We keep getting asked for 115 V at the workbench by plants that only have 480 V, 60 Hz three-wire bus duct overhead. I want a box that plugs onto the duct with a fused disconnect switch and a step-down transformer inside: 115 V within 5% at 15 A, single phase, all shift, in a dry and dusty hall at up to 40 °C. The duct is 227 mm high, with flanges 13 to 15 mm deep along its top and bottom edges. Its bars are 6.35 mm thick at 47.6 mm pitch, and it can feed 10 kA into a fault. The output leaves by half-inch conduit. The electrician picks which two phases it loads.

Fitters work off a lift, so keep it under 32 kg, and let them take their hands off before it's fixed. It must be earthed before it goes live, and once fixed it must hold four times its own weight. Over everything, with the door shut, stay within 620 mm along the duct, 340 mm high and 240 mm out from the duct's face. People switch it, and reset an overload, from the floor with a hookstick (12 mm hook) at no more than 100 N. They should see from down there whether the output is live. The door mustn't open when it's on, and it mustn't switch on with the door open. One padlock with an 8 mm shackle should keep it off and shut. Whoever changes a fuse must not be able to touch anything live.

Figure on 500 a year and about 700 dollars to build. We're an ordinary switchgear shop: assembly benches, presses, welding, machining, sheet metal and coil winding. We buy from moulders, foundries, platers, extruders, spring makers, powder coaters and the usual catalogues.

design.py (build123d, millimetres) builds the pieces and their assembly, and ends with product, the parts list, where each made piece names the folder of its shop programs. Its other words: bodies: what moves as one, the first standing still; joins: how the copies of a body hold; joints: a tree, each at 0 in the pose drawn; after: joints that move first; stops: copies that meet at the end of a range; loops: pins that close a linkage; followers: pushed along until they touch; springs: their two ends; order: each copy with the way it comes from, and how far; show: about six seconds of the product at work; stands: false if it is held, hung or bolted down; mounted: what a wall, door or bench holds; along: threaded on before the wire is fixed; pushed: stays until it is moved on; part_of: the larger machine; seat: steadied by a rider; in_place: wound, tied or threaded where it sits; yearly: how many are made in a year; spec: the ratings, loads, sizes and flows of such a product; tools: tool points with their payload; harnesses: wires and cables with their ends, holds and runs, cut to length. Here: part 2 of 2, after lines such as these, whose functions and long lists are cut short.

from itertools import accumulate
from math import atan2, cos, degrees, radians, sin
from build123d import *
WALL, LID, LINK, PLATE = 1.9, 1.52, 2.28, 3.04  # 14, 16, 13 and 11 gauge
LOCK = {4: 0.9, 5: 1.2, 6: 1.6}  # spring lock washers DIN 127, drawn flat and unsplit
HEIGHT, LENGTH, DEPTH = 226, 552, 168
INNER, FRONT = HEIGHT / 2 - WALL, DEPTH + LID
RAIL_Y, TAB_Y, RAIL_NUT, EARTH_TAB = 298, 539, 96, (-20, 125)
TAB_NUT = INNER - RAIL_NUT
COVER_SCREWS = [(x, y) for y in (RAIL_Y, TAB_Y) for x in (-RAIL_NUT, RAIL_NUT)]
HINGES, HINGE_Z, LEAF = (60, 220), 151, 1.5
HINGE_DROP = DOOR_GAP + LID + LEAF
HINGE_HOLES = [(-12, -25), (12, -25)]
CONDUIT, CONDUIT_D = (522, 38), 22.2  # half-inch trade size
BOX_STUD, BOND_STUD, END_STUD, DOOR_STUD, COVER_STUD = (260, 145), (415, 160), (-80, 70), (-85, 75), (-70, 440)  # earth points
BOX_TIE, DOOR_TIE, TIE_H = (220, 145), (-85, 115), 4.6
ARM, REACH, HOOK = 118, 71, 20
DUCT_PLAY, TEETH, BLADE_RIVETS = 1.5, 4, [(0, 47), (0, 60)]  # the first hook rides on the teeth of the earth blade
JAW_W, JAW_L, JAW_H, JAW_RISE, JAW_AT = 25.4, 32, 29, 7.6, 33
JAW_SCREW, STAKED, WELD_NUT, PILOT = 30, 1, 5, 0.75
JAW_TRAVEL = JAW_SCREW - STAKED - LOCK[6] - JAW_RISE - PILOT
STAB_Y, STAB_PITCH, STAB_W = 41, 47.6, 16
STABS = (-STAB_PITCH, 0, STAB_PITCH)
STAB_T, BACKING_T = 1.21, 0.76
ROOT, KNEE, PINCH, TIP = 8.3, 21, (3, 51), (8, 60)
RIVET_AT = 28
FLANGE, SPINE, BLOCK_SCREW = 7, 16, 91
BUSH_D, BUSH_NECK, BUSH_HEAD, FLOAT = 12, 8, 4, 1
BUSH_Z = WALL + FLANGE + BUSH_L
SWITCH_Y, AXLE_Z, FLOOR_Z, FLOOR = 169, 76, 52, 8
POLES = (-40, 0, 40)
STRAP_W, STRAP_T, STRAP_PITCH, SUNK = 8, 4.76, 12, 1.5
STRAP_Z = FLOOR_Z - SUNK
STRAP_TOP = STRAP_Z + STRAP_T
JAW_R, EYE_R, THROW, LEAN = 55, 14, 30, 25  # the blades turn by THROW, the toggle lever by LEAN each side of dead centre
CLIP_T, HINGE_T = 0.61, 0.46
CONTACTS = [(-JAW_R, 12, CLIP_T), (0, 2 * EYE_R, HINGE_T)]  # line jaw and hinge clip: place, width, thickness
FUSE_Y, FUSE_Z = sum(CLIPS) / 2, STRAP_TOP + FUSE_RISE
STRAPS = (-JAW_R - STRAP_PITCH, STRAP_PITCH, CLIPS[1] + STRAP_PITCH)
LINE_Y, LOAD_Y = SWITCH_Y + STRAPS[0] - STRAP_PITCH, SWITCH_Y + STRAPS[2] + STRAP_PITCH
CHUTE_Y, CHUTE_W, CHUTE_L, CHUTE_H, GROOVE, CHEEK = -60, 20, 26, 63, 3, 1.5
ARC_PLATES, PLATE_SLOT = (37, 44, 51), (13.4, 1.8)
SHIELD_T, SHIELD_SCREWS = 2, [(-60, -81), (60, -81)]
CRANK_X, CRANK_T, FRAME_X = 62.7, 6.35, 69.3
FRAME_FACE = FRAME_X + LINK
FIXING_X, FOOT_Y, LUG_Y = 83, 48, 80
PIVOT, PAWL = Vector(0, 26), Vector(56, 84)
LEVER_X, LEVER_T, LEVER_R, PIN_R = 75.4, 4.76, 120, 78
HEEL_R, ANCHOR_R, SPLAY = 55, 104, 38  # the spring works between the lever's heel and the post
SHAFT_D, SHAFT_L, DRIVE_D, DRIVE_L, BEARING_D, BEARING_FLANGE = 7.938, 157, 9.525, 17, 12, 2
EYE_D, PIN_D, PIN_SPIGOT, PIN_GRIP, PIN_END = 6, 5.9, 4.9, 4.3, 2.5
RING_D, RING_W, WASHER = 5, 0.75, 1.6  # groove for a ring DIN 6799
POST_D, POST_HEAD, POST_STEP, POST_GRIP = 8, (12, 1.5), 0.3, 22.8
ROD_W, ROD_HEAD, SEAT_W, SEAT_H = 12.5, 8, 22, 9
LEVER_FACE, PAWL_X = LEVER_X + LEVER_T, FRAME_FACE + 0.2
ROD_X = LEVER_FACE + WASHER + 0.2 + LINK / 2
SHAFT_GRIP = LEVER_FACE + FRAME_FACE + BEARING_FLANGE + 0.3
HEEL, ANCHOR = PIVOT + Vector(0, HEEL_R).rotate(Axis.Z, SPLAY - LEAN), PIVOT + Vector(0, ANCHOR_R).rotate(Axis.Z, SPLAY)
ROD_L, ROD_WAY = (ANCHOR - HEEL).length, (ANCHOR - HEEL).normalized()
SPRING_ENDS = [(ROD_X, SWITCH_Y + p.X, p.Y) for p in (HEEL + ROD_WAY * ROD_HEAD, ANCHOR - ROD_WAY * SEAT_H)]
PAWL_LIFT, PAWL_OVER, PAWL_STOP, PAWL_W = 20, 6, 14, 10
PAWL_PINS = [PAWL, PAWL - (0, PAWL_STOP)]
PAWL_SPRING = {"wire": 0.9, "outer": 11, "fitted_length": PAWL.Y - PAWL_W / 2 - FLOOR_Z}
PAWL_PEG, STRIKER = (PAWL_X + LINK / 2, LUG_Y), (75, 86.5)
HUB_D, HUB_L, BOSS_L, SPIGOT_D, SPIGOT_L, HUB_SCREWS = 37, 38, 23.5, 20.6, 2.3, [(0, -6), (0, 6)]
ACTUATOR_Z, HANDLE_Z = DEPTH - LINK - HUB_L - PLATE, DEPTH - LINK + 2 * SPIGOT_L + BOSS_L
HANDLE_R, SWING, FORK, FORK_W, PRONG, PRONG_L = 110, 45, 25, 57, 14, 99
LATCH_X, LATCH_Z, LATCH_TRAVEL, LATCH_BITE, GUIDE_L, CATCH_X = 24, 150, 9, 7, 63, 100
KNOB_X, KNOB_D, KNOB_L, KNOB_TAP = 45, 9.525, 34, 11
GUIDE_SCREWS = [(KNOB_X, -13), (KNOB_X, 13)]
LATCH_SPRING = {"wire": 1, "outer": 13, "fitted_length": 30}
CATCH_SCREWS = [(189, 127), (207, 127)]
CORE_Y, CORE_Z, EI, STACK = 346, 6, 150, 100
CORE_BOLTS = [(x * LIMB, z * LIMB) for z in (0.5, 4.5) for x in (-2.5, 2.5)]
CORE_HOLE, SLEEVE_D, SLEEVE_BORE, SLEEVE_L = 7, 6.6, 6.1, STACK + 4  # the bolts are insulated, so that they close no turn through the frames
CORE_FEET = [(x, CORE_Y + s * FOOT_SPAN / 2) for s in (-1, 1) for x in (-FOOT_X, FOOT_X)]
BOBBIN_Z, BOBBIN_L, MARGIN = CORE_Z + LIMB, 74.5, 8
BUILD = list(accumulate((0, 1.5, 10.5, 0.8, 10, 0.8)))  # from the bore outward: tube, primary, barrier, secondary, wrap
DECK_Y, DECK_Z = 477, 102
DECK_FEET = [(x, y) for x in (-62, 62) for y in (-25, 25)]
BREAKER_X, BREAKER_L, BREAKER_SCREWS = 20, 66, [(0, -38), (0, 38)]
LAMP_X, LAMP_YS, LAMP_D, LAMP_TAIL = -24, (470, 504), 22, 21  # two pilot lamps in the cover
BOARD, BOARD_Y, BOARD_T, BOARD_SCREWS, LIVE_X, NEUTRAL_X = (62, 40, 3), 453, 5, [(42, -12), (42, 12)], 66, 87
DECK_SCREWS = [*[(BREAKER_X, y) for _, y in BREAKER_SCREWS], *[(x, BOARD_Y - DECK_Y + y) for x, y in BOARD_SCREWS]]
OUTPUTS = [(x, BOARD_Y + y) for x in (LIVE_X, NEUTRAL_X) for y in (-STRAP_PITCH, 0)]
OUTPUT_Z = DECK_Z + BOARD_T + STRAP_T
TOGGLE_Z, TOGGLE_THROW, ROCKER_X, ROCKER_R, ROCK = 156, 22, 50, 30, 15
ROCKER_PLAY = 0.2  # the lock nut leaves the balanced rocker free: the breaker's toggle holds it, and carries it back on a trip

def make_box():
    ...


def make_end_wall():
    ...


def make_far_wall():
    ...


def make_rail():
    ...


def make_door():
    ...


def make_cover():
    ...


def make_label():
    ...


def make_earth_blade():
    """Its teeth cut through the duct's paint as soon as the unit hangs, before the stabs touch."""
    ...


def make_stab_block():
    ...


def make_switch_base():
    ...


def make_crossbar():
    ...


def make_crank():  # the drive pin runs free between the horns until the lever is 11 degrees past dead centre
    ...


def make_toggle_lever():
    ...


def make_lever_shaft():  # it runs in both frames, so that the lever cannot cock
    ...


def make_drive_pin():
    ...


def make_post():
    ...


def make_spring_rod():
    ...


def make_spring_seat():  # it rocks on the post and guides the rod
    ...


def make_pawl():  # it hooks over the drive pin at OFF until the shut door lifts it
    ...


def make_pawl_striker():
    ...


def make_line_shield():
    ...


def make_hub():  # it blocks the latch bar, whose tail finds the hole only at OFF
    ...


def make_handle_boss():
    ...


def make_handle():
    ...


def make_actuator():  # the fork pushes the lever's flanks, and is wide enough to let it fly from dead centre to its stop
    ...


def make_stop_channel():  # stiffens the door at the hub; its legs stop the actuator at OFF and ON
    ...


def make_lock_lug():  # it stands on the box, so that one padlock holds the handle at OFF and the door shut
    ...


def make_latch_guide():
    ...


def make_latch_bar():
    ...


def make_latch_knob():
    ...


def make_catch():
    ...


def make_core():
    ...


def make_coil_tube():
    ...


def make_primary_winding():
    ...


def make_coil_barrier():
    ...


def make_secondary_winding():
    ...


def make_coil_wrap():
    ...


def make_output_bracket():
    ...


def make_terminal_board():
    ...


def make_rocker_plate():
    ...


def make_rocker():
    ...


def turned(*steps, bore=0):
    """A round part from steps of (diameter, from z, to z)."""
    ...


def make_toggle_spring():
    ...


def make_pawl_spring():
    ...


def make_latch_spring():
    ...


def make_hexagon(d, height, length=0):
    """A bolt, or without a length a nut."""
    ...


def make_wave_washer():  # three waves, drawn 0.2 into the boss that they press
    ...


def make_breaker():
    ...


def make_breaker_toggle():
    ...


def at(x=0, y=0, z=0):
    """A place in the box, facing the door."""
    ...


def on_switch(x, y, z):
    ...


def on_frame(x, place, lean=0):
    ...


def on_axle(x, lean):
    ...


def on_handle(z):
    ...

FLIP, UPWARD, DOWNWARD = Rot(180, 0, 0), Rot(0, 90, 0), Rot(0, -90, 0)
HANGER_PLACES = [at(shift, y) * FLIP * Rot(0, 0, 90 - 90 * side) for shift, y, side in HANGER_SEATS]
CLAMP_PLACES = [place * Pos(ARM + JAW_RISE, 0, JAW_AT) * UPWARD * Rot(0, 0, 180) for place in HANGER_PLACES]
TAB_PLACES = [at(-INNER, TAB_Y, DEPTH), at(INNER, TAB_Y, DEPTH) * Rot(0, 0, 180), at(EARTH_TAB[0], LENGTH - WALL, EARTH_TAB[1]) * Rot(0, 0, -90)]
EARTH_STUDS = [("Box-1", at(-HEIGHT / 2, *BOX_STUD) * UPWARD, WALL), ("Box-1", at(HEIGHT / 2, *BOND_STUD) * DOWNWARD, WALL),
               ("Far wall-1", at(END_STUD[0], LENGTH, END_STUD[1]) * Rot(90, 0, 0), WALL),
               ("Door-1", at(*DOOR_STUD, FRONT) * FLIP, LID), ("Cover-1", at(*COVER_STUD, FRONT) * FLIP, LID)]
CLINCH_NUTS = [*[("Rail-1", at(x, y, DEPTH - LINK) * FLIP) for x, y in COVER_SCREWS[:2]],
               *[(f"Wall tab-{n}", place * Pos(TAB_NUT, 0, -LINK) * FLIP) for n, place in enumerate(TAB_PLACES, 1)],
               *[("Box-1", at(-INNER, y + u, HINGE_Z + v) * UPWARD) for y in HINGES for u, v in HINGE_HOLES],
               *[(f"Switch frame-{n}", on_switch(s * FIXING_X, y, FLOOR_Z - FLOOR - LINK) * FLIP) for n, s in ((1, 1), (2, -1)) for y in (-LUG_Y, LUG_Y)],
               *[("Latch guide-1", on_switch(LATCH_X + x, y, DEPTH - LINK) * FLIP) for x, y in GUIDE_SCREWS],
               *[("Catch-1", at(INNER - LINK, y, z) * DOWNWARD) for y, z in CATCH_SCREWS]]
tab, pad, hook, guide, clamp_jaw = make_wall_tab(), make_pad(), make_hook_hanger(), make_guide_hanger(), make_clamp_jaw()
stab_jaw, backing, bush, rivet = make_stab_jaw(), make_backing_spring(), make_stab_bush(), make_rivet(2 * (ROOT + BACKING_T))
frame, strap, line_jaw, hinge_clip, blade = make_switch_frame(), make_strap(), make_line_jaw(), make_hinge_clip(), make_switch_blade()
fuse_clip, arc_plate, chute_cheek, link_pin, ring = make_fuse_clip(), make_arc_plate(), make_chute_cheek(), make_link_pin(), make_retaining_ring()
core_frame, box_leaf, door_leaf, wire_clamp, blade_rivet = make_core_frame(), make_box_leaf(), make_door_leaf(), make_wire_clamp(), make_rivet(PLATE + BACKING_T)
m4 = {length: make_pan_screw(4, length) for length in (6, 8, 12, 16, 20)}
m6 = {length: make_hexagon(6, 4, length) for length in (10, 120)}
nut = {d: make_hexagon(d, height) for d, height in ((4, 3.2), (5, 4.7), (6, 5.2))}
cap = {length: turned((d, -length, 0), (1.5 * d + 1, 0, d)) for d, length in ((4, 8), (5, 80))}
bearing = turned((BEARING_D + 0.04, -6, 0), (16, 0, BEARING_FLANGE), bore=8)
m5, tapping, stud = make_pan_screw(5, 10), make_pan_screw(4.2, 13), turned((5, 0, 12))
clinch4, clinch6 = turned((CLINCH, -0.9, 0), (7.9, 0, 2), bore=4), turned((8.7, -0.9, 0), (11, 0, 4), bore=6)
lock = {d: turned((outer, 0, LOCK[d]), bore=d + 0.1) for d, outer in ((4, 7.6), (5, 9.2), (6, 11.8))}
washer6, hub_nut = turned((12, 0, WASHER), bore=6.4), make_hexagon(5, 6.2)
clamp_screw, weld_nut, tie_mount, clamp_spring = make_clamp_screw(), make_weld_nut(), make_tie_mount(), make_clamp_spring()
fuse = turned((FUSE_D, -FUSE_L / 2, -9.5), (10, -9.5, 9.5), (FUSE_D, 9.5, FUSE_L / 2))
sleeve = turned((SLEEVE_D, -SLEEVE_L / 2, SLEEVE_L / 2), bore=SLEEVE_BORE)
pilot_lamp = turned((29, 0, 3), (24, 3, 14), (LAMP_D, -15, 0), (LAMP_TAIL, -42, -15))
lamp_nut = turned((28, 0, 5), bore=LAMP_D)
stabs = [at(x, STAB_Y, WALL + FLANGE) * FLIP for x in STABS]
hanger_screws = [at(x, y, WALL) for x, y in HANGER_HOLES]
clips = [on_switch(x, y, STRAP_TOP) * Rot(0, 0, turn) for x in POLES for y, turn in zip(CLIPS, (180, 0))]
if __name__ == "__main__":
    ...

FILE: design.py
    clip_screws = [*[place * Pos(0, 0, CLIP_T) for place in clips], *[on_switch(x, y, STRAP_Z - t) * FLIP for y, _, t in CONTACTS for x in POLES]]
    pins = [on_frame(LEVER_FACE, HEEL), *[on_frame(FRAME_FACE, place) for place in PAWL_PINS]]
    post, shaft, rod_lean = on_frame(FRAME_FACE, ANCHOR), on_frame(LEVER_FACE, PIVOT) * FLIP, -degrees(atan2(ROD_WAY.Y, ROD_WAY.X))
    grooves = [*[place * Pos(0, 0, PIN_GRIP) for place in pins], post * Pos(0, 0, POST_GRIP), shaft * Pos(0, 0, SHAFT_GRIP)]
    stab_screws = [at(x, STAB_Y, BUSH_Z + BUSH_HEAD) for x in STABS]
    strap_screws = [on_switch(x, y, FLOOR_Z - FLOOR) * FLIP for y in STRAPS for x in POLES]
    frame_screws = [on_switch(s * FIXING_X, y, WALL + LINK) for s in (-1, 1) for y in (FOOT_Y, -FOOT_Y)]
    base_screws = [on_switch(s * FIXING_X, y, FLOOR_Z) for s in (-1, 1) for y in (-LUG_Y, LUG_Y)]
    terminals = [at(x, y, STRAP_TOP) for y in (LINE_Y, LOAD_Y) for x in POLES]
    outgoing = [*[at(x, BOARD_Y + STRAP_PITCH, OUTPUT_Z) for x in (LIVE_X, NEUTRAL_X)], TAB_PLACES[2] * Pos(TAB_NUT, 0)]
    on_lock = {d: Pos(0, 0, t) for d, t in LOCK.items()}
    hinges = [at(-HEIGHT / 2 - HINGE_DROP, y, HINGE_Z) for y in HINGES]
    core, coil, pivot, knob = at(0, CORE_Y, CORE_Z), at(0, CORE_Y, BOBBIN_Z), at(ROCKER_X, DECK_Y, FRONT), on_switch(LATCH_X + KNOB_X, 0, LATCH_Z)
    core_seats = [core * Pos(x, s * (STACK / 2 + LINK), z) * Rot(-90 * s, 0, 0) for s in (1, -1) for x, z in CORE_BOLTS]

    assembly = Compound(children=[
        at() * make_box(),  # Box-1
        at(0, WALL) * make_end_wall(),  # End wall-1
        at(0, LENGTH) * make_far_wall(),  # Far wall-1
        at(0, RAIL_Y, DEPTH) * make_rail(),  # Rail-1
        *[place * tab for place in TAB_PLACES],  # Wall tab
        *[place * clinch4 for sheet, place in CLINCH_NUTS],  # Clinch nut
        *[at(x, y) * FLIP * clinch6 for x, y in CORE_FEET],  # Foot nut
        *[place * stud for sheet, place, t in EARTH_STUDS],  # Earth stud
        *[place * Pos(0, 0, t) * lock[5] for sheet, place, t in EARTH_STUDS],  # Earth washer
        *[place * Pos(0, 0, t) * on_lock[5] * nut[5] for sheet, place, t in EARTH_STUDS],  # Earth nut
        *[place * tie_mount for place in (at(-INNER, *BOX_TIE) * UPWARD, at(*DOOR_TIE, DEPTH) * FLIP)],  # Tie mount
        at(HEIGHT / 2, *CONDUIT) * UPWARD * turned((30, 0, 1.5), (22, -WALL, 0), (23, -WALL - 1, -WALL)),  # Hole seal-1
        at(-6, 0, 16) * make_label(),  # Label-1

        *[place * pad for place in HANGER_PLACES],  # Pad
        *[place * hook for place in HANGER_PLACES[:3]],  # Hook hanger
        *[place * guide for place in HANGER_PLACES[3:]],  # Guide hanger
        HANGER_PLACES[0] * make_earth_blade(),  # Earth blade-1
        *[HANGER_PLACES[0] * Pos(ARM, y, z) * UPWARD * blade_rivet for y, z in BLADE_RIVETS],  # Blade rivet
        *[place * lock[5] for place in hanger_screws],  # Hanger washer
        *[place * on_lock[5] * m5 for place in hanger_screws],  # Hanger screw
        *[place * clamp_jaw for place in CLAMP_PLACES],  # Clamp jaw
        *[place * Pos(0, 0, -JAW_RISE) * weld_nut for place in CLAMP_PLACES],  # Clamp nut
        *[place * Pos(0, 0, -JAW_RISE) * clamp_spring for place in CLAMP_PLACES],  # Clamp spring
        *[place * clamp_screw for place in CLAMP_PLACES],  # Clamp screw

        stabs[1] * make_stab_block(),  # Stab block-1
        *[at(x, STAB_Y, WALL + FLANGE) * lock[4] for x in (-BLOCK_SCREW, BLOCK_SCREW)],  # Block washer
        *[at(x, STAB_Y, WALL + FLANGE) * on_lock[4] * m4[12] for x in (-BLOCK_SCREW, BLOCK_SCREW)],  # Block screw
        *[place * stab_jaw for place in stabs],  # Stab jaw
        *[place * Pos(0, 0, STAB_T) * clinch4 for place in stabs],  # Stab nut
        *[place * Rot(0, 0, turn) * backing for turn in (0, 180) for place in stabs],  # Backing spring
        *[place * Pos(ROOT + BACKING_T, 0, RIVET_AT) * UPWARD * rivet for place in stabs],  # Stab rivet
        *[at(x, STAB_Y, BUSH_Z) * FLIP * bush for x in STABS],  # Stab bush
        *[place * lock[4] for place in stab_screws],  # Stab washer
        *[place * on_lock[4] * m4[20] for place in stab_screws],  # Stab screw

        *[on_switch(0, 0, 0) * Rot(0, 0, turn) * Pos(FRAME_X, 0) * frame for turn in (0, 180)],  # Switch frame
        *[place * lock[4] for place in frame_screws],  # Frame washer
        *[place * on_lock[4] * cap[8] for place in frame_screws],  # Frame screw
        on_switch(0, 0, FLOOR_Z) * make_switch_base(),  # Switch base-1
        *[place * lock[4] for place in base_screws],  # Base washer
        *[place * on_lock[4] * m4[16] for place in base_screws],  # Base screw
        *[on_switch(x, y, STRAP_Z) * strap for y in STRAPS for x in POLES],  # Strap
        *[place * lock[4] for place in strap_screws],  # Strap washer
        *[place * on_lock[4] * m4[12] for place in strap_screws],  # Strap screw
        *[place * lock[4] for place in terminals],  # Terminal washer
        *[place * on_lock[4] * m4[6] for place in terminals],  # Terminal screw
        *[on_switch(x, -JAW_R, STRAP_Z) * line_jaw for x in POLES],  # Line jaw
        *[on_switch(x, 0, STRAP_Z) * hinge_clip for x in POLES],  # Hinge clip
        *[on_axle(x, THROW) * blade for x in POLES],  # Switch blade
        on_axle(0, THROW) * make_crossbar(),  # Crossbar-1
        on_axle(CRANK_X, THROW / 2) * make_crank(),  # Crank-1
        on_frame(LEVER_X, PIVOT, LEAN) * make_toggle_lever(),  # Toggle lever-1
        on_frame(LEVER_FACE, PIVOT, LEAN) * Pos(0, PIN_R) * FLIP * make_drive_pin(),  # Drive pin-1
        shaft * make_lever_shaft(),  # Lever shaft-1
        *[place * bearing for place in (on_frame(FRAME_FACE, PIVOT), on_frame(-FRAME_FACE, PIVOT) * FLIP)],  # Shaft bush
        on_frame(FRAME_FACE + BEARING_FLANGE, PIVOT) * turned((16, 0, WASHER), bore=8.4),  # Shaft washer-1
        *[place * link_pin for place in pins],  # Link pin
        *[place * Pos(0, 0, z) * washer6 for place, z in zip(pins, (0, PIN_GRIP - WASHER, PIN_GRIP - WASHER))],  # Pin washer
        post * make_post(),  # Post-1
        *[place * ring for place in grooves],  # Retaining ring
        on_frame(ROD_X, HEEL, rod_lean) * make_spring_rod(),  # Spring rod-1
        on_frame(ROD_X, ANCHOR, rod_lean) * make_spring_seat(),  # Spring seat-1
        on_frame(ROD_X, HEEL, rod_lean) * Pos(ROD_HEAD, 0) * UPWARD * make_toggle_spring(),  # Toggle spring-1
        on_frame(PAWL_X, PAWL) * make_pawl(),  # Pawl-1
        on_switch(*PAWL_PEG, FLOOR_Z) * make_pawl_spring(),  # Pawl spring-1
        *[place * fuse_clip for place in clips],  # Fuse clip
        *[place * lock[4] for place in clip_screws],  # Clip washer
        *[place * on_lock[4] * m4[6] for place in clip_screws],  # Clip screw
        *[on_switch(x, FUSE_Y, FUSE_Z) * Rot(90, 0, 0) * fuse for x in POLES],  # Fuse
        *[on_switch(x + s * (CHUTE_W + CHEEK) / 2, CHUTE_Y, FLOOR_Z) * Plane.YZ.location * chute_cheek for s in (-1, 1) for x in POLES],  # Chute cheek
        *[on_switch(x, CHUTE_Y, FLOOR_Z + z) * arc_plate for x in POLES for z in ARC_PLATES],  # Arc plate
        on_switch(0, 0, FLOOR_Z + CHUTE_H) * make_line_shield(),  # Line shield-1
        *[on_switch(x, y, FLOOR_Z + CHUTE_H + SHIELD_T) * tapping for x, y in SHIELD_SCREWS],  # Shield screw

        core * make_core(),  # Core-1
        coil * make_coil_tube(),  # Coil tube-1
        coil * make_primary_winding(),  # Primary winding-1
        coil * make_coil_barrier(),  # Coil barrier-1
        coil * make_secondary_winding(),  # Secondary winding-1
        coil * make_coil_wrap(),  # Coil wrap-1
        *[core * Rot(0, 0, turn) * core_frame for turn in (0, 180)],  # Core frame
        *[core * Pos(x, 0, z) * Rot(90, 0, 0) * sleeve for x, z in CORE_BOLTS],  # Core sleeve
        *[place * washer6 for place in core_seats],  # Core washer
        *[place * Pos(0, 0, WASHER) * m6[120] for place in core_seats[:4]],  # Core bolt
        *[place * Pos(0, 0, WASHER) * nut[6] for place in core_seats[4:]],  # Core nut
        *[at(x, y, WALL + LINK) * lock[6] for x, y in CORE_FEET],  # Foot washer
        *[at(x, y, WALL + LINK) * on_lock[6] * m6[10] for x, y in CORE_FEET],  # Foot screw

        at(0, DECK_Y, DECK_Z) * make_output_bracket(),  # Output bracket-1
        *[at(x, DECK_Y + y, WALL + LID) * lock[4] for x, y in DECK_FEET],  # Bracket washer
        *[at(x, DECK_Y + y, WALL + LID) * on_lock[4] * m4[6] for x, y in DECK_FEET],  # Bracket screw
        at(BREAKER_X, DECK_Y, DECK_Z) * make_breaker(),  # Breaker-1
        at(BREAKER_X, DECK_Y, TOGGLE_Z) * Rot(TOGGLE_THROW, 0, 0) * make_breaker_toggle(),  # Breaker toggle-1
        *[at(LAMP_X, y, FRONT) * pilot_lamp for y in LAMP_YS],  # Pilot lamp
        *[at(LAMP_X, y, DEPTH) * FLIP * lamp_nut for y in LAMP_YS],  # Lamp nut
        at(0, BOARD_Y, DECK_Z) * make_terminal_board(),  # Terminal board-1
        *[at(x, DECK_Y + y, DECK_Z + BOARD_T) * tapping for x, y in DECK_SCREWS],  # Deck screw
        *[at(x, BOARD_Y, DECK_Z + BOARD_T) * strap for x in (LIVE_X, NEUTRAL_X)],  # Strap
        *[at(x, y, DECK_Z) * FLIP * m4[16] for x, y in OUTPUTS],  # Terminal stud
        *[at(x, y, OUTPUT_Z) * lock[4] for x, y in OUTPUTS],  # Stud washer
        *[at(x, y, OUTPUT_Z) * on_lock[4] * nut[4] for x, y in OUTPUTS],  # Terminal nut
        *[place * wire_clamp for place in outgoing],  # Wire clamp

        at(0, 0, FRONT) * make_cover(),  # Cover-1
        *[at(x, y, FRONT) * m4[8] for x, y in COVER_SCREWS],  # Cover screw
        pivot * Pos(0, 0, WASHER + ROCKER_PLAY / 2) * Rot(0, 0, ROCK) * make_rocker(),  # Rocker-1
        *[pivot * Pos(0, 0, z) * washer6 for z in (0, WASHER + PLATE + ROCKER_PLAY)],  # Pivot washer
        pivot * Pos(0, 0, -LID - PLATE) * make_rocker_plate(),  # Rocker plate-1
        pivot * Pos(0, 0, -LID - PLATE) * turned((6, 0, 20)),  # Rocker stud-1
        pivot * Pos(ROCKER_R, 0, -LID - PLATE) * turned((6, 0, 12)),  # Stop stud-1
        pivot * Pos(0, 0, 2 * WASHER + PLATE + ROCKER_PLAY) * make_hexagon(6, 7),  # Pivot nut-1

        at(0, 0, FRONT) * make_door(),  # Door-1
        *[place * box_leaf for place in hinges],  # Box leaf
        *[place * door_leaf for place in hinges],  # Door leaf
        *[place * Pos(0, y, z) * DOWNWARD * m4[12] for place in hinges for y, z in HINGE_HOLES],  # Hinge screw
        on_switch(0, 0, DEPTH) * make_stop_channel(),  # Stop channel-1
        on_switch(*STRIKER, DEPTH) * make_pawl_striker(),  # Pawl striker-1
        on_handle(DEPTH - LINK) * make_hub(),  # Hub-1
        on_handle(HANDLE_Z - BOSS_L) * FLIP * make_handle_boss(),  # Handle boss-1
        on_handle(FRONT) * make_wave_washer(),  # Wave washer-1
        on_handle(HANDLE_Z) * Rot(0, 0, SWING) * make_handle(),  # Handle-1
        on_handle(ACTUATOR_Z) * Rot(0, 0, SWING) * make_actuator(),  # Actuator-1
        *[on_handle(HANDLE_Z + PLATE) * Pos(x, y) * cap[80] for x, y in HUB_SCREWS],  # Hub screw
        *[on_handle(ACTUATOR_Z) * Pos(x, y) * FLIP * hub_nut for x, y in HUB_SCREWS],  # Hub nut
        on_handle(0) * make_lock_lug(),  # Lock lug-1
        on_switch(LATCH_X, 0, DEPTH) * make_latch_guide(),  # Latch guide-1
        *[on_switch(LATCH_X + x, y, FRONT) * m4[6] for x, y in GUIDE_SCREWS],  # Guide screw
        on_switch(LATCH_X, 0, LATCH_Z) * make_latch_bar(),  # Latch bar-1
        knob * Pos(0, 0, LINK) * make_latch_knob(),  # Latch knob-1
        knob * FLIP * lock[4],  # Knob washer-1
        knob * FLIP * on_lock[4] * m4[12],  # Knob screw-1
        on_switch(LATCH_X + LINK, 0, LATCH_Z + LINK / 2) * UPWARD * make_latch_spring(),  # Latch spring-1
        at() * make_catch(),  # Catch-1
        *[at(HEIGHT / 2, y, z) * UPWARD * m4[8] for y, z in CATCH_SCREWS],  # Catch screw
    ])


UP, DOWN, FAR, NEAR, DOORWARD, DUCTWARD = [0, 0, 1], [0, 0, -1], [0, 1, 0], [0, -1, 0], [-1, 0, 0], [1, 0, 0]
YELLOW, PLATED, RED = "#fbd22e paint", "#b8aa7a steel", "#9c3a2c plastic"


def point(x, y, z):
    return list(at(x, y, z).position)


def frame_point(x, place):
    return list(on_frame(x, place).position)


def copies(name, count, first=1):
    return [f"{name}-{n}" for n in range(first, first + count)]


def made(material, finish, *names, **more):
    return {name: {"folder": name.lower().replace(" ", "_"), "material": material, "finish": finish, **more} for name in names}


def bought(what, *names, **more):
    return {name: {"bought": what, **more} for name in names}


def put(names, way=DOORWARD, travel=200):
    return {"put": [names] if isinstance(names, str) else names, "from": way, "travel": travel}


def screwed(name, count, way=DOORWARD, first=1):
    return [put(copies(f"{name} {part}", count, first), way) for part in ("washer", "screw")]


def lead_in(names, *moves):
    return {"put": names, "path": [*moves, [-200, 0, 0]]}


def group(name, first, *steps):
    return {"group": name, "steps": [{"put": [first]}, *steps]}


def joint(name, kind, on, place, axis, travel, **more):
    return {"name": name, "type": kind, "on": on, "moves": name, "at": place, "axis": axis, "range": travel, **more}


def stops(name, ends, *between):
    return [{"joint": name, "at": end, "between": between} for end in ends]


def end(on, by, place, out, row=DOORWARD):
    return {"on": on, "by": by, "at": point(*place), "out": out, "row": row}


def lead(name, net, wire, amps, after, start, finish, length, *via):
    return {"name": name, "after": after, "ends": {"a": start, "b": finish}, "wires": [[net, "a.1", "b.1", f"{wire} flex 600 V", amps]],
            "runs": [["a", length, *[point(*place) for place in via], "b"]]}


def output(n, out, lift=0):
    return end(f"Terminal stud-{n}", "ring M4", (*OUTPUTS[n - 1], OUTPUT_Z + lift), out)


def coil_end(name, layer, x, side):
    """A lead that leaves a winding through its margin, outside the core: side -1 toward the switch and the back, 1 the opposite corner."""
    y, z = CORE_Y + side * (STACK + BUILD[layer] + BUILD[layer + 1]) / 2, BOBBIN_Z + BOBBIN_L / 2 + side * (BOBBIN_L / 2 - MARGIN)
    return end(f"{name} winding-1", "lead", (x, y, z), [-side, 0, 0], UP)


CLAMPS = [(n + 1, list(place.position), UP if n < 3 else DOWN) for n, place in enumerate(CLAMP_PLACES)]
COIL = ["Coil tube-1", "Primary winding-1", "Coil barrier-1", "Secondary winding-1", "Coil wrap-1"]
HANGER_COPIES = copies("Hook hanger", 3) + copies("Guide hanger", 3)
ON, ALONG_ROD = 2 * SWING, [-ROD_WAY.Y, ROD_WAY.X, 0]

product = {
    "name": "Fused busway plug-in unit with transformer",
    "yearly": 500,
    "pieces": {
        **made("steel DC01", YELLOW, "Box", "End wall", "Far wall", "Rail", "Door", "Cover"),
        **made("mild steel S235", YELLOW, "Lock lug", "Stop channel", "Pawl striker", "Wall tab", "Rocker plate", "Pad"),
        **made("structural steel S355", PLATED, "Hook hanger", "Guide hanger", "Crank", "Toggle lever", "Spring rod", "Pawl", "Handle", "Actuator",
               "Latch bar"),  # the cold-forming grade S355MC
        **made("structural steel S355", PLATED, "Lever shaft", "Drive pin", "Link pin", "Post"),
        **made("mild steel S235", PLATED, "Clamp jaw", "Switch frame", "Spring seat", "Arc plate", "Rocker", "Latch guide", "Catch", "Core frame", "Output bracket"),
        **made("free-cutting steel 11SMnPb30", PLATED, "Latch knob", "Hub", "Handle boss"),
        **made("steel C45", "#55524c steel", "Earth blade"),
        **made("BMC", "black plastic", "Stab block", "Switch base"),
        **made("phosphor bronze", "bronze", "Stab jaw"),
        **made("steel C45", "#b5b0a0 steel", "Backing spring", flexible=True),
        **made("brass C360", "silver", "Stab bush"),
        **made("copper ETP", "silver", "Strap", "Switch blade"),
        **made("phosphor bronze", "silver", "Line jaw", "Hinge clip", "Fuse clip", flexible=True),
        **made("pultruded GRP", RED, "Crossbar"),
        **made("GPO-3 laminate", RED, "Chute cheek", "Terminal board"),
        **made("spring steel", "steel", "Toggle spring", "Latch spring", "Pawl spring", "Clamp spring"),
        **made("PC V0", "clear", "Line shield"),
        **made("polyester film", "white plastic", "Label"),
        **made("electrical steel M270-35A", "steel", "Core"),
        **made("insulation winding", "#e6dcc0 plastic", "Coil tube"),
        **made("insulation winding", "#e6dcc0 plastic", "Coil barrier", "Coil wrap", flexible=True),
        **made("copper winding", "copper", "Primary winding", "Secondary winding"),
        **bought("ISO7045 M4x6", "Terminal screw", "Clip screw", "Bracket screw", "Guide screw"),
        **bought("ISO7045 M4x8", "Cover screw", "Catch screw"),
        **bought("ISO7045 M4x12", "Block screw", "Strap screw", "Knob screw", "Hinge screw"),
        **bought("ISO7045 M4x16", "Terminal stud", "Base screw"),
        **bought("ISO7045 M4x20", "Stab screw"),
        **bought("ISO7045 M5x10", "Hanger screw"),
        **bought("ISO4762 M4x8", "Frame screw"),
        **bought("ISO4762 M5x80", "Hub screw"),
        **bought("terminal screw M4x8 with captive square clamp washer", "Wire clamp", finish="zinc steel", material="steel",
                 threads=[{"male": True, "d": 4, "pitch": 0.7, "from": [0, 0, 0], "to": [0, 0, -6.8]}]),
        **bought("ISO4017 M6x10", "Foot screw"),
        **bought(f"slotted hexagon screw M6x{JAW_SCREW} with captive conical spring washer, free height 2", "Clamp screw", finish=PLATED, material="steel",
                 threads=[{"male": True, "d": 6, "pitch": 1, "from": [0, 0, 0], "to": [0, 0, LOCK[6] - JAW_SCREW]}]),
        **bought("ISO4017 M6x120", "Core bolt"),
        **bought(f"aramid paper sleeve {SLEEVE_BORE} x {SLEEVE_D} x {SLEEVE_L}", "Core sleeve", finish="#e6dcc0 plastic", material="aramid paper"),
        **bought("insulating washer M6, glass epoxy G11", "Core washer", finish="#b9b56a plastic", material="G10 laminate"),
        **bought("TAPPING 4.2x13", "Shield screw", "Deck screw"),
        **bought("ISO4032 M4", "Terminal nut"),
        **bought("ISO4032 M5", "Earth nut"),
        **bought("ISO4032 M6", "Core nut"),
        **bought("ISO7040 M5", "Hub nut"),
        **bought("ISO7040 M6", "Pivot nut"),
        **bought("CLINCH M4", "Clinch nut", "Stab nut"),
        **bought("CLINCH M6", "Foot nut"),
        **bought("STUD M5x12", "Earth stud"),
        **bought("STUD M6x12", "Stop stud"),
        **bought("STUD M6x20", "Rocker stud"),
        **bought("hexagon weld nut DIN 929 M6", "Clamp nut", finish=PLATED, material="steel",
                 threads=[{"male": False, "d": 6, "pitch": 1, "from": [0, 0, WELD_NUT], "to": [0, 0, -PILOT]}]),
        **bought("spring lock washer DIN 127 M4", "Stab washer", "Frame washer", "Base washer", "Strap washer", "Terminal washer", "Clip washer",
                 "Stud washer", "Block washer", "Bracket washer", "Knob washer", finish=PLATED, material="spring steel"),
        **bought("spring lock washer DIN 127 M5", "Hanger washer", "Earth washer", finish=PLATED, material="spring steel"),
        **bought("spring lock washer DIN 127 M6", "Foot washer", finish=PLATED, material="spring steel"),
        **bought("self-adhesive cable tie mount 19 x 19", "Tie mount", finish="white plastic", material="PA6"),
        **bought("NYLON M6", "Pivot washer"),
        **bought("ISO7089 M6", "Pin washer"),
        **bought("ISO7089 M8", "Shaft washer"),
        **bought(f"DIN6799 {RING_D}", "Retaining ring"),
        **bought("oiled sintered bronze flanged bush 8 x 12 x 8", "Shaft bush", finish="bronze", material="sintered bronze"),
        **bought("bearing preload wave washer 21 x 27 x 0.3, free height 2", "Wave washer", finish="blackened steel", material="spring steel", flexible=True),
        **bought(f"RIVET 3x{PLATE + BACKING_T:g}", "Blade rivet"),
        **bought(f"RIVET 3x{2 * (ROOT + BACKING_T):g}", "Stab rivet"),
        **bought("snap-in knockout seal, 1/2 in", "Hole seal", finish=YELLOW, material="steel", grams=8),
        **bought("offset steel butt hinge, 40 long", "Box leaf", "Door leaf", finish=YELLOW, material="steel DC01"),
        **bought("fuse 10x38, time-delay, 600 V 6 A", "Fuse", finish="white plastic", material="ceramic", grams=8),
        **bought("hydraulic-magnetic circuit breaker, single-pole, 120 V 15 A", "Breaker", finish="black plastic", material="bakelite", grams=140),
        **bought("hydraulic-magnetic circuit breaker, single-pole, 120 V 15 A", "Breaker toggle", finish="black plastic", material="bakelite", grams=3),
        **bought("LED pilot lamp 22 mm, 120 V AC, polycarbonate lens, screw terminals", "Pilot lamp", finish="clear", material="PC V0", grams=25,
                 threads=[{"male": True, "d": LAMP_D, "pitch": 1.5, "from": [0, 0, 0], "to": [0, 0, -15]}]),
        **bought("ring nut M22x1.5, supplied with the pilot lamp", "Lamp nut", finish="black plastic", material="PA6",
                 threads=[{"male": False, "d": LAMP_D, "pitch": 1.5, "from": [0, 0, 0], "to": [0, 0, 5]}]),
    },
    "bodies": {
        "box": ["Box-1"],
        "door": ["Door-1", *copies("Door leaf", 2), "Latch guide-1", "Latch spring-1", "Pawl striker-1", "Wave washer-1", "Stop channel-1",
                 *copies("Clinch nut", 2, 14), *copies("Guide screw", 2), "Earth stud-4", "Earth washer-4", "Earth nut-4", "Tie mount-2"],
        "handle": ["Handle-1", "Actuator-1", "Hub-1", "Handle boss-1", *copies("Hub screw", 2), *copies("Hub nut", 2)],
        "latch": ["Latch bar-1", "Latch knob-1", "Knob washer-1", "Knob screw-1"],
        "toggle": ["Toggle lever-1", "Lever shaft-1", "Drive pin-1", "Link pin-1", "Pin washer-1", "Retaining ring-1", "Retaining ring-5"],
        "seat": ["Spring seat-1"],
        "rod": ["Spring rod-1", "Toggle spring-1"],
        "pawl": ["Pawl-1"],
        "blades": ["Crossbar-1", "Crank-1", *copies("Switch blade", 3)],
        "rocker": ["Rocker-1"],
        "breaker": ["Breaker toggle-1"],
        **{f"clamp {n}": [f"Clamp screw-{n}"] for n, *_ in CLAMPS},
        **{f"jaw {n}": [f"Clamp jaw-{n}"] for n, *_ in CLAMPS},
    },
    "joins": [
        *[[name, "Box-1", "weld"] for name in ("End wall-1", "Far wall-1", "Rail-1", "Lock lug-1", *copies("Wall tab", 2))],  # spot welds
        *[[name, "Door-1", "weld"] for name in ("Pawl striker-1", "Stop channel-1", "Door leaf-1", "Door leaf-2")],  # spot welds
        ["Wall tab-3", "Far wall-1", "weld"],  # spot welds
        ["Rocker plate-1", "Cover-1", "weld"],  # spot welds
        # The screw pulls its nut away from the arm: a TIG fillet of 1.5 all round holds it, and its thread is chased before plating
        *[[f"Clamp nut-{n}", name, "weld"] for n, name in enumerate(HANGER_COPIES, 1)],
        # Pins and shaft are TIG welded on the side away from their running faces and dressed flush, before plating
        *[[name, "Toggle lever-1", "weld"] for name in ("Lever shaft-1", "Drive pin-1", "Link pin-1")],
        *[[name, "Switch frame-1", "weld"] for name in ("Post-1", *copies("Link pin", 2, 2))],
        *[[f"Shaft bush-{n}", f"Switch frame-{n}", "press"] for n in (1, 2)],
        # The pressed nuts and studs are self-clinching: the sheet flows into their knurls and undercuts
        *[[f"Clinch nut-{n}", sheet, "press"] for n, (sheet, _) in enumerate(CLINCH_NUTS, 1)],
        *[[name, "Box-1", "press"] for name in copies("Foot nut", 4)],
        *[[f"Earth stud-{n}", sheet, "press"] for n, (sheet, *_) in enumerate(EARTH_STUDS, 1)],
        *[[name, "Rocker plate-1", "press"] for name in ("Rocker stud-1", "Stop stud-1")],
        *[[f"Stab nut-{n}", f"Stab jaw-{n}", "press"] for n in (1, 2, 3)],
        *[[f"Fuse-{n // 2 + 1}", f"Fuse clip-{n + 1}", "snap"] for n in range(6)],
        # The coil is bonded by the varnish dip
        *[[inner, outer, "glue"] for inner, outer in zip(["Core-1", *COIL], COIL)],
        ["Tie mount-1", "Box-1", "glue"],
        ["Tie mount-2", "Door-1", "glue"],
        ["Hole seal-1", "Box-1", "snap"],
        ["Label-1", "End wall-1", "glue"],
    ],
    "joints": [
        # The latch holds the door shut at OFF too; freed by its knob, it is lowered by hand and hangs on its hinges
        joint("door", "hinge", "box", point(-HEIGHT / 2 - HINGE_DROP, HINGES[0], HINGE_Z), NEAR, [0, 180], after={"latch": -LATCH_TRAVEL},
              holds_by=["Latch bar-1", "Catch-1"]),
        joint("handle", "hinge", "door", point(0, SWITCH_Y, DEPTH), DUCTWARD, [0, ON], holds_by=["Wave washer-1", "Handle boss-1"]),  # on a bare seat, which earths it
        joint("latch", "slide", "door", point(LATCH_X, SWITCH_Y, LATCH_Z), UP, [-LATCH_TRAVEL, 0]),
        joint("toggle", "hinge", "box", frame_point(LEVER_X, PIVOT), UP, [0, 2 * LEAN]),  # the pins, the fork and the contacts are greased
        joint("seat", "hinge", "box", frame_point(ROD_X, ANCHOR), DOWN, [0, 2 * ROD_WAY.get_angle(ANCHOR - PIVOT)]),
        joint("rod", "slide", "seat", frame_point(ROD_X, ANCHOR), ALONG_ROD, [0, ROD_L - ANCHOR_R + HEEL_R]),
        joint("pawl", "hinge", "box", frame_point(PAWL_X, PAWL), UP, [-PAWL_OVER, PAWL_LIFT]),
        joint("blades", "hinge", "box", point(0, SWITCH_Y, AXLE_Z), UP, [0, THROW]),
        joint("rocker", "hinge", "box", point(ROCKER_X, DECK_Y, FRONT), DUCTWARD, [0, 2 * ROCK]),
        joint("breaker", "hinge", "box", point(BREAKER_X, DECK_Y, TOGGLE_Z), DOWN, [0, 2 * TOGGLE_THROW]),
        # A jaw is flush with its arm, and passes the duct's flange, just before its screw's staked tip meets the nut
        *[joint(f"clamp {n}", "screw", "box", place, way, [0, 360 * JAW_TRAVEL], pitch=1) for n, place, way in CLAMPS],
        *[joint(f"jaw {n}", "slide", "box", place, way, [0, JAW_TRAVEL]) for n, place, way in CLAMPS],
    ],
    "loops": [{"between": ["rod", "toggle"], "at": frame_point(ROD_X, HEEL), "axis": UP}],
    "stops": [
        *stops("door", [0], "Door-1", "Box-1"),
        *stops("door", [180], "Door leaf-1", "Box leaf-1"),
        *stops("handle", [0, ON], "Actuator-1", "Stop channel-1"),
        *stops("latch", [-LATCH_TRAVEL, 0], "Latch knob-1", "Latch guide-1"),
        *stops("toggle", [0, 2 * LEAN], "Drive pin-1", "Switch frame-1"),
        *stops("pawl", [-PAWL_OVER, PAWL_LIFT], "Pawl-1", "Link pin-3"),
        *stops("blades", [0, THROW], "Crank-1", "Switch base-1"),
        *stops("breaker", [0, 2 * TOGGLE_THROW], "Breaker toggle-1", "Breaker-1"),
        *stops("rocker", [0, 2 * ROCK], "Rocker-1", "Stop stud-1"),
    ],
    "followers": [
        {"joint": "pawl", "between": ["Pawl-1", "Pawl striker-1"], "toward": 1},
        {"joint": "toggle", "between": ["Toggle lever-1", "Actuator-1"], "pushed": True},  # past dead centre its spring throws it
        {"joint": "blades", "between": ["Crank-1", "Drive pin-1"], "pushed": True},
        {"joint": "breaker", "between": ["Breaker toggle-1", "Rocker-1"], "pushed": True},
        *[{"joint": f"jaw {n}", "between": [f"Clamp jaw-{n}", f"Clamp screw-{n}"], "toward": 1} for n, *_ in CLAMPS],
    ],
    "springs": [
        {"copy": "Toggle spring-1", "from": ["rod", point(*SPRING_ENDS[0])], "to": ["seat", point(*SPRING_ENDS[1])]},
        {"copy": "Latch spring-1", "from": ["door", point(LATCH_X + LINK, SWITCH_Y, LATCH_Z + LINK / 2)],
         "to": ["latch", point(LATCH_X + LINK + LATCH_SPRING["fitted_length"], SWITCH_Y, LATCH_Z + LINK / 2)]},
        {"copy": "Pawl spring-1", "from": ["box", point(PAWL_PEG[0], SWITCH_Y + LUG_Y, FLOOR_Z)],
         "to": ["pawl", point(PAWL_PEG[0], SWITCH_Y + LUG_Y, FLOOR_Z + PAWL_SPRING["fitted_length"])]},
        *[{"copy": f"Clamp spring-{n}", "from": ["box", list((place * Pos(0, 0, -JAW_RISE)).position)], "to": [f"jaw {n}", list((place * Pos(0, 0, -LINK)).position)]}
          for n, place in enumerate(CLAMP_PLACES, 1)],
    ],
    "harnesses": [
        *[lead(f"Line lead {n}", f"L{n}", "AWG12 black", 3.8, "Terminal screw-1", end(f"Stab screw-{n}", "ring M4", (stab, STAB_Y, BUSH_Z + BUSH_HEAD), FAR),
               end(f"Terminal screw-{n}", "ring M4", (pole, LINE_Y, STRAP_TOP), NEAR), 52, (stab, 63, 28), (pole, 69, 50))
          for n, stab, pole in zip((1, 2, 3), STABS, POLES)],
        # The outer poles feed the primary; the middle one is spare, for balancing the duct's phases
        *[lead(f"Primary lead {n}", f"H{n}", "AWG16 black silicone", 3.8, "Terminal screw-1", coil_end("Primary", 1, s * 15, -1),
               end(f"Terminal screw-{5 + s}", "ring M4", (s * POLES[2], LOAD_Y, STRAP_TOP), FAR), 90, (s * 20, 282, 20), (s * 34, 268, 24), (s * 40, 266, 45))
          for n, s in ((1, -1), (2, 1))],
        lead("Secondary live", "X1", "AWG14 black silicone", 15, "Terminal nut-1", coil_end("Secondary", 3, -15, 1),
             end("Breaker-1", "screw", (BREAKER_X, DECK_Y - BREAKER_L / 2, 122), NEAR), 63, (0, 420, 120)),
        lead("Secondary neutral", "N", "AWG14 white silicone", 15, "Terminal nut-1", coil_end("Secondary", 3, 20, 1),
             output(3, NEAR), 95, (35, 412, 118), (74, 411, 114)),
        lead("Output live", "L", "AWG12 black", 15, "Terminal nut-1", end("Breaker-1", "screw", (BREAKER_X, DECK_Y + BREAKER_L / 2, 122), FAR),
             output(2, DOWN), 110, (32, 526, 124), (43, 505, 122), (42, 470, 118)),
        # The lamps' leads have slack, so that the cover can be lifted off as far as its bond allows
        lead("Lamp live", "L", "AWG14 black silicone", 0.1, "@cover", end("Pilot lamp-1", "screw", (LAMP_X, LAMP_YS[0] - LAMP_TAIL / 2, 132), NEAR),
             output(1, NEAR), 140, (0, 432, 134), (45, 420, 130)),
        lead("Lamp neutral", "N", "AWG14 white silicone", 0.1, "@cover", end("Pilot lamp-1", "screw", (LAMP_X, LAMP_YS[0] - LAMP_TAIL / 2, 140), NEAR),
             output(3, [0, -0.8, -0.6], 1), 160, (0, 434, 144), (58, 424, 138)),
        *[lead(f"Lamp link {net}", net, f"AWG14 {colour} silicone", 0.1, "@cover", end("Pilot lamp-1", "screw", (LAMP_X - LAMP_TAIL / 2, LAMP_YS[0], z), DOWN),
               end("Pilot lamp-2", "screw", (LAMP_X - LAMP_TAIL / 2, LAMP_YS[1], z), DOWN), 60, (-52, 487, z))
          for net, colour, z in (("L", "black", 132), ("N", "white", 140))],
        lead("Neutral bond", "N>PE", "AWG12 green", 0, "Terminal nut-1", output(4, [0, -0.6, 0.8]),
             end("Earth stud-2", "ring M5", (INNER, *BOND_STUD), DUCTWARD, DOWN), 56),
        lead("Cover bond", "PE", "AWG14 green", 0, "@cover", end("Earth stud-3", "ring M5", (END_STUD[0], LENGTH - WALL, END_STUD[1]), DOORWARD, NEAR),
             end("Earth stud-5", "ring M5", (*COVER_STUD, DEPTH), FAR, DUCTWARD), 180, (-90, 520, 90), (-90, 475, 120)),
        {"name": "Door bond", "after": "@door", "wires": [["PE", "a.1", "b.1", "AWG14 green flex 600 V", 0]],
         "ends": {"a": end("Earth stud-1", "ring M5", (-INNER, *BOX_STUD), NEAR, UP), "b": end("Earth stud-4", "ring M5", (*DOOR_STUD, DEPTH), FAR, DUCTWARD)},
         "holds": {"wall": {"tie": "Tie mount-1", "at": point(TIE_H + 2 - INNER, *BOX_TIE), "along": NEAR},
                   "door": {"tie": "Tie mount-2", "at": point(*DOOR_TIE, DEPTH - TIE_H - 2), "along": NEAR}},
         "runs": [["a", 31, "wall", 140, "door", 31, "b"]]},
    ],
    "order": [  # screws and nuts on ring lugs are tightened only when their wires go on
        {"put": ["Box-1"]}, put(copies("Foot nut", 4), DUCTWARD), put("Earth stud-1", DOWN), put("Earth stud-2", UP),
        lead_in(copies("Clinch nut", 4, 6), [0, 0, 20]),
        group("rail", "Rail-1", put(copies("Clinch nut", 2), DUCTWARD)),
        *[group(f"tab {n}", f"Wall tab-{n}", put(f"Clinch nut-{n + 2}", DUCTWARD)) for n in (1, 2, 3)],
        group("far wall", "Far wall-1", put("Earth stud-3", FAR), put("@tab 3", NEAR)),
        put("@rail"), put("@tab 1"), put("@tab 2"), put("Lock lug-1"), put("End wall-1", NEAR), put("@far wall", FAR), lead_in(["Tie mount-1"], [0, 0, 20]),

        *[group(f"stab {n}", f"Stab jaw-{n}", {"put": [f"Stab nut-{n}"], "path": [[3, 0, 0], [0, 20, 0]]},
                put(f"Backing spring-{n}", UP), put(f"Backing spring-{n + 3}", DOWN), put(f"Stab rivet-{n}", UP)) for n in (1, 2, 3)],
        group("block", "Stab block-1", *[put(f"@stab {n}", DUCTWARD) for n in (1, 2, 3)], put(copies("Stab bush", 3)), *screwed("Stab", 3)),
        put("@block", travel=250), *screwed("Block", 2),

        group("hanger 1", "Hook hanger-1", put("Clamp nut-1", UP), put("Earth blade-1", NEAR), put(copies("Blade rivet", 2), UP)),
        *[group(f"hanger {n}", name, put(f"Clamp nut-{n}", way)) for name, (n, _, way) in zip(HANGER_COPIES[1:], CLAMPS[1:])],
        put(copies("Pad", 6), DUCTWARD), *[put(f"@hanger {n}", DUCTWARD) for n, *_ in CLAMPS], *screwed("Hanger", 12),
        *[put(copies(f"Clamp {name}", 3, first), way) for first, way in ((1, UP), (4, DOWN)) for name in ("spring", "jaw", "screw")],

        group("transformer", COIL[0], *[{"put": [name], "in_place": "wound"} for name in COIL[1:]], {"put": ["Core-1"], "in_place": "threaded"},
              put("Core frame-1", FAR), put("Core frame-2", NEAR), *[put(copies(f"Core {name}", 4), FAR) for name in ("sleeve", "washer", "bolt")],
              put(copies("Core washer", 4, 5), NEAR), put(copies("Core nut", 4), NEAR)),
        lead_in(["@transformer"], [-2, 0, 0], [0, 45, 0]), *screwed("Foot", 4),

        *[group(f"jaw {n}", f"Line jaw-{n}", put(f"Strap-{n}", NEAR), *screwed("Clip", 1, DUCTWARD, n + 6)) for n in (1, 2, 3)],
        *[group(f"hinge {n}", f"Hinge clip-{n}", put(f"Strap-{n + 3}", FAR), *screwed("Clip", 1, DUCTWARD, n + 9)) for n in (1, 2, 3)],
        *[group(f"chute {n}", f"Chute cheek-{n}", put(copies("Arc plate", 3, 3 * n - 2), UP), put(f"Chute cheek-{n + 3}", UP)) for n in (1, 2, 3)],
        group("lever", "Toggle lever-1", put(["Lever shaft-1", "Drive pin-1"], DOWN), put("Link pin-1", UP)),
        group("strut", "Spring rod-1", *[put(name, ALONG_ROD) for name in ("Toggle spring-1", "Spring seat-1")]),  # a slave pin holds it shut until the post pushes that out
        group("upper frame", "Switch frame-1", put(copies("Link pin", 2, 2), UP), put("Post-1", DOWN), put(copies("Clinch nut", 2, 10), DUCTWARD), put("Shaft bush-1", UP)),
        group("lower frame", "Switch frame-2", put(copies("Clinch nut", 2, 12), DUCTWARD), put("Shaft bush-2", DOWN)),
        group("switch", "Switch base-1", *[put(f"@{name} {n}") for name in ("jaw", "hinge") for n in (1, 2, 3)], put(copies("Strap", 3, 7)),
              *screwed("Strap", 9, DUCTWARD), put(copies("Fuse clip", 6)), *screwed("Clip", 6),
              put(copies("Switch blade", 3)), put("Crossbar-1", UP), put("Crank-1", UP), put("@upper frame", UP), put("@lower frame", DOWN),
              *screwed("Base", 4), put("Pawl spring-1"), put(["Pawl-1", "Shaft washer-1"], UP), put("@lever", UP), put(copies("Pin washer", 3), UP),
              put("@strut", UP), put(copies("Retaining ring", 5), NEAR, 12), *[put(f"@chute {n}") for n in (1, 2, 3)]),
        lead_in(["@switch"], [-8, 0, 0], [0, 0, -9]), *screwed("Frame", 2),  # on the upper frame a ball-end key reaches past the toggle
        *[lead_in([f"Frame {name}-{n}"], [-10, 0, 0], [-100, y, 0]) for n, y in ((3, 40), (4, -40)) for name in ("washer", "screw")],

        group("terminals", "Terminal board-1", put(copies("Strap", 2, 10)), put(copies("Terminal stud", 4), DUCTWARD)),
        *[lead_in([f"Earth {name}-{n}"], way) for n, way in ((1, [0, 0, 20]), (2, [0, 0, -20]), (3, [0, -40, 0])) for name in ("washer", "nut")],
        put("Output bracket-1"), *screwed("Bracket", 4),
        put("@terminals"), put(["Breaker-1", "Breaker toggle-1"]), put(copies("Deck screw", 4)),
        *screwed("Terminal", 6), put(copies("Stud washer", 4)), put(copies("Terminal nut", 4)), put(copies("Wire clamp", 3)),
        put("Line shield-1"), put(copies("Shield screw", 2)), put(copies("Fuse", 3)),

        group("latch", "Latch guide-1", put(copies("Clinch nut", 2, 14), DUCTWARD), put("Latch spring-1", DUCTWARD),
              put("Latch bar-1", UP), put("Latch knob-1"), *screwed("Knob", 1, DUCTWARD)),
        group("door", "Door-1", put(["Stop channel-1", "Pawl striker-1"], DUCTWARD), *[put([f"Door leaf-{n}", f"Box leaf-{n}"], DOWN) for n in (1, 2)],
              put("Earth stud-4"), put("Earth washer-4", DUCTWARD), put(["Earth nut-4", "Tie mount-2"], DUCTWARD),
              put("@latch", DUCTWARD), put(copies("Guide screw", 2)), put("Hub-1", DUCTWARD), put("Wave washer-1"), put("Handle boss-1"),
              put("Handle-1"), put("Actuator-1", DUCTWARD), put(copies("Hub screw", 2)), put(copies("Hub nut", 2), DUCTWARD)),
        put("@door"), put(copies("Hinge screw", 4), DOWN),
        group("catch", "Catch-1", put(copies("Clinch nut", 2, 16), DOWN)),
        lead_in(["@catch"], [0, 20, 0], [5, 0, -3], [0, 150, 0]),  # it goes in through the open door
        put(copies("Catch screw", 2), UP), put("Hole seal-1", UP),

        group("plate", "Rocker plate-1", put(["Rocker stud-1", "Stop stud-1"], DUCTWARD)),
        group("cover", "Cover-1", put("@plate", DUCTWARD), put("Earth stud-5"), put("Earth washer-5", DUCTWARD), put("Earth nut-5", DUCTWARD),
              put(copies("Pilot lamp", 2)), put(copies("Lamp nut", 2), DUCTWARD)),
        put("@cover"), put(copies("Cover screw", 4)), put("Pivot washer-1"), put("Rocker-1"),
        put("Pivot washer-2"), put("Pivot nut-1"), put("Label-1", NEAR),
    ],
    "show": [
        *[{"move": {f"clamp {n}": 360 * lift for n, *_ in CLAMPS}, "seconds": 1} for lift in (19, 0)],
        {"move": {"handle": ON}, "seconds": 1},
        {"move": {"rocker": 2 * ROCK}, "seconds": 0.5},
        {"light": True, "seconds": 1},
        {"light": False, "move": {"handle": 0}, "seconds": 1},
        {"move": {"latch": -LATCH_TRAVEL}, "seconds": 0.5},
        {"move": {"door": 100}, "seconds": 1.5},
    ],
    "stands": False,
    "mounted": copies("Hook hanger", 3),  # the hooks carry the weight; the guides are clamped to the duct as well
    "part_of": "plug-in busway",
    "spec": {
        # 480 V is the input, at 3.8 A; 15 A is the output, at 115 V
        "volts": 480, "amps": 15, "watts": 1725, "hz": 60, "ka": 10, "watts_lost": 90, "cooling": "AN", "ip": "IP20", "grams": 28000,
        "mates": [["Fuse-1", "fuse 10x38"], ["Fuse clip-1", "holder 10x38", point(POLES[0], SWITCH_Y + FUSE_Y, FUSE_Z), FAR],
                  ["Core-1", "EI core 150"], ["Coil tube-1", "EI bobbin 150"], ["Stab jaw-1", "busway stab"], ["Hook hanger-1", "busway flange"]],
        "swap": {"pull": DOORWARD, "grip": "Box-1", "release": "clamp 1", "live": False, "tools": True},  # all six clamps free it
        "work": [{"drive": "handle", "by": "arm", "out": "blades", "travel": THROW - 2, "newtons": 1000},
                 {"drive": "rocker", "by": "hand", "out": "breaker", "travel": 42, "newtons": 400}],
        # The load on the box is a proof load, four times its weight
        "loads": [{"on": "Box-1", "newtons": 1100, "way": DOWN}, {"joint": "handle", "newtons": 100}, {"joint": "rocker", "newtons": 100}],
    },
}
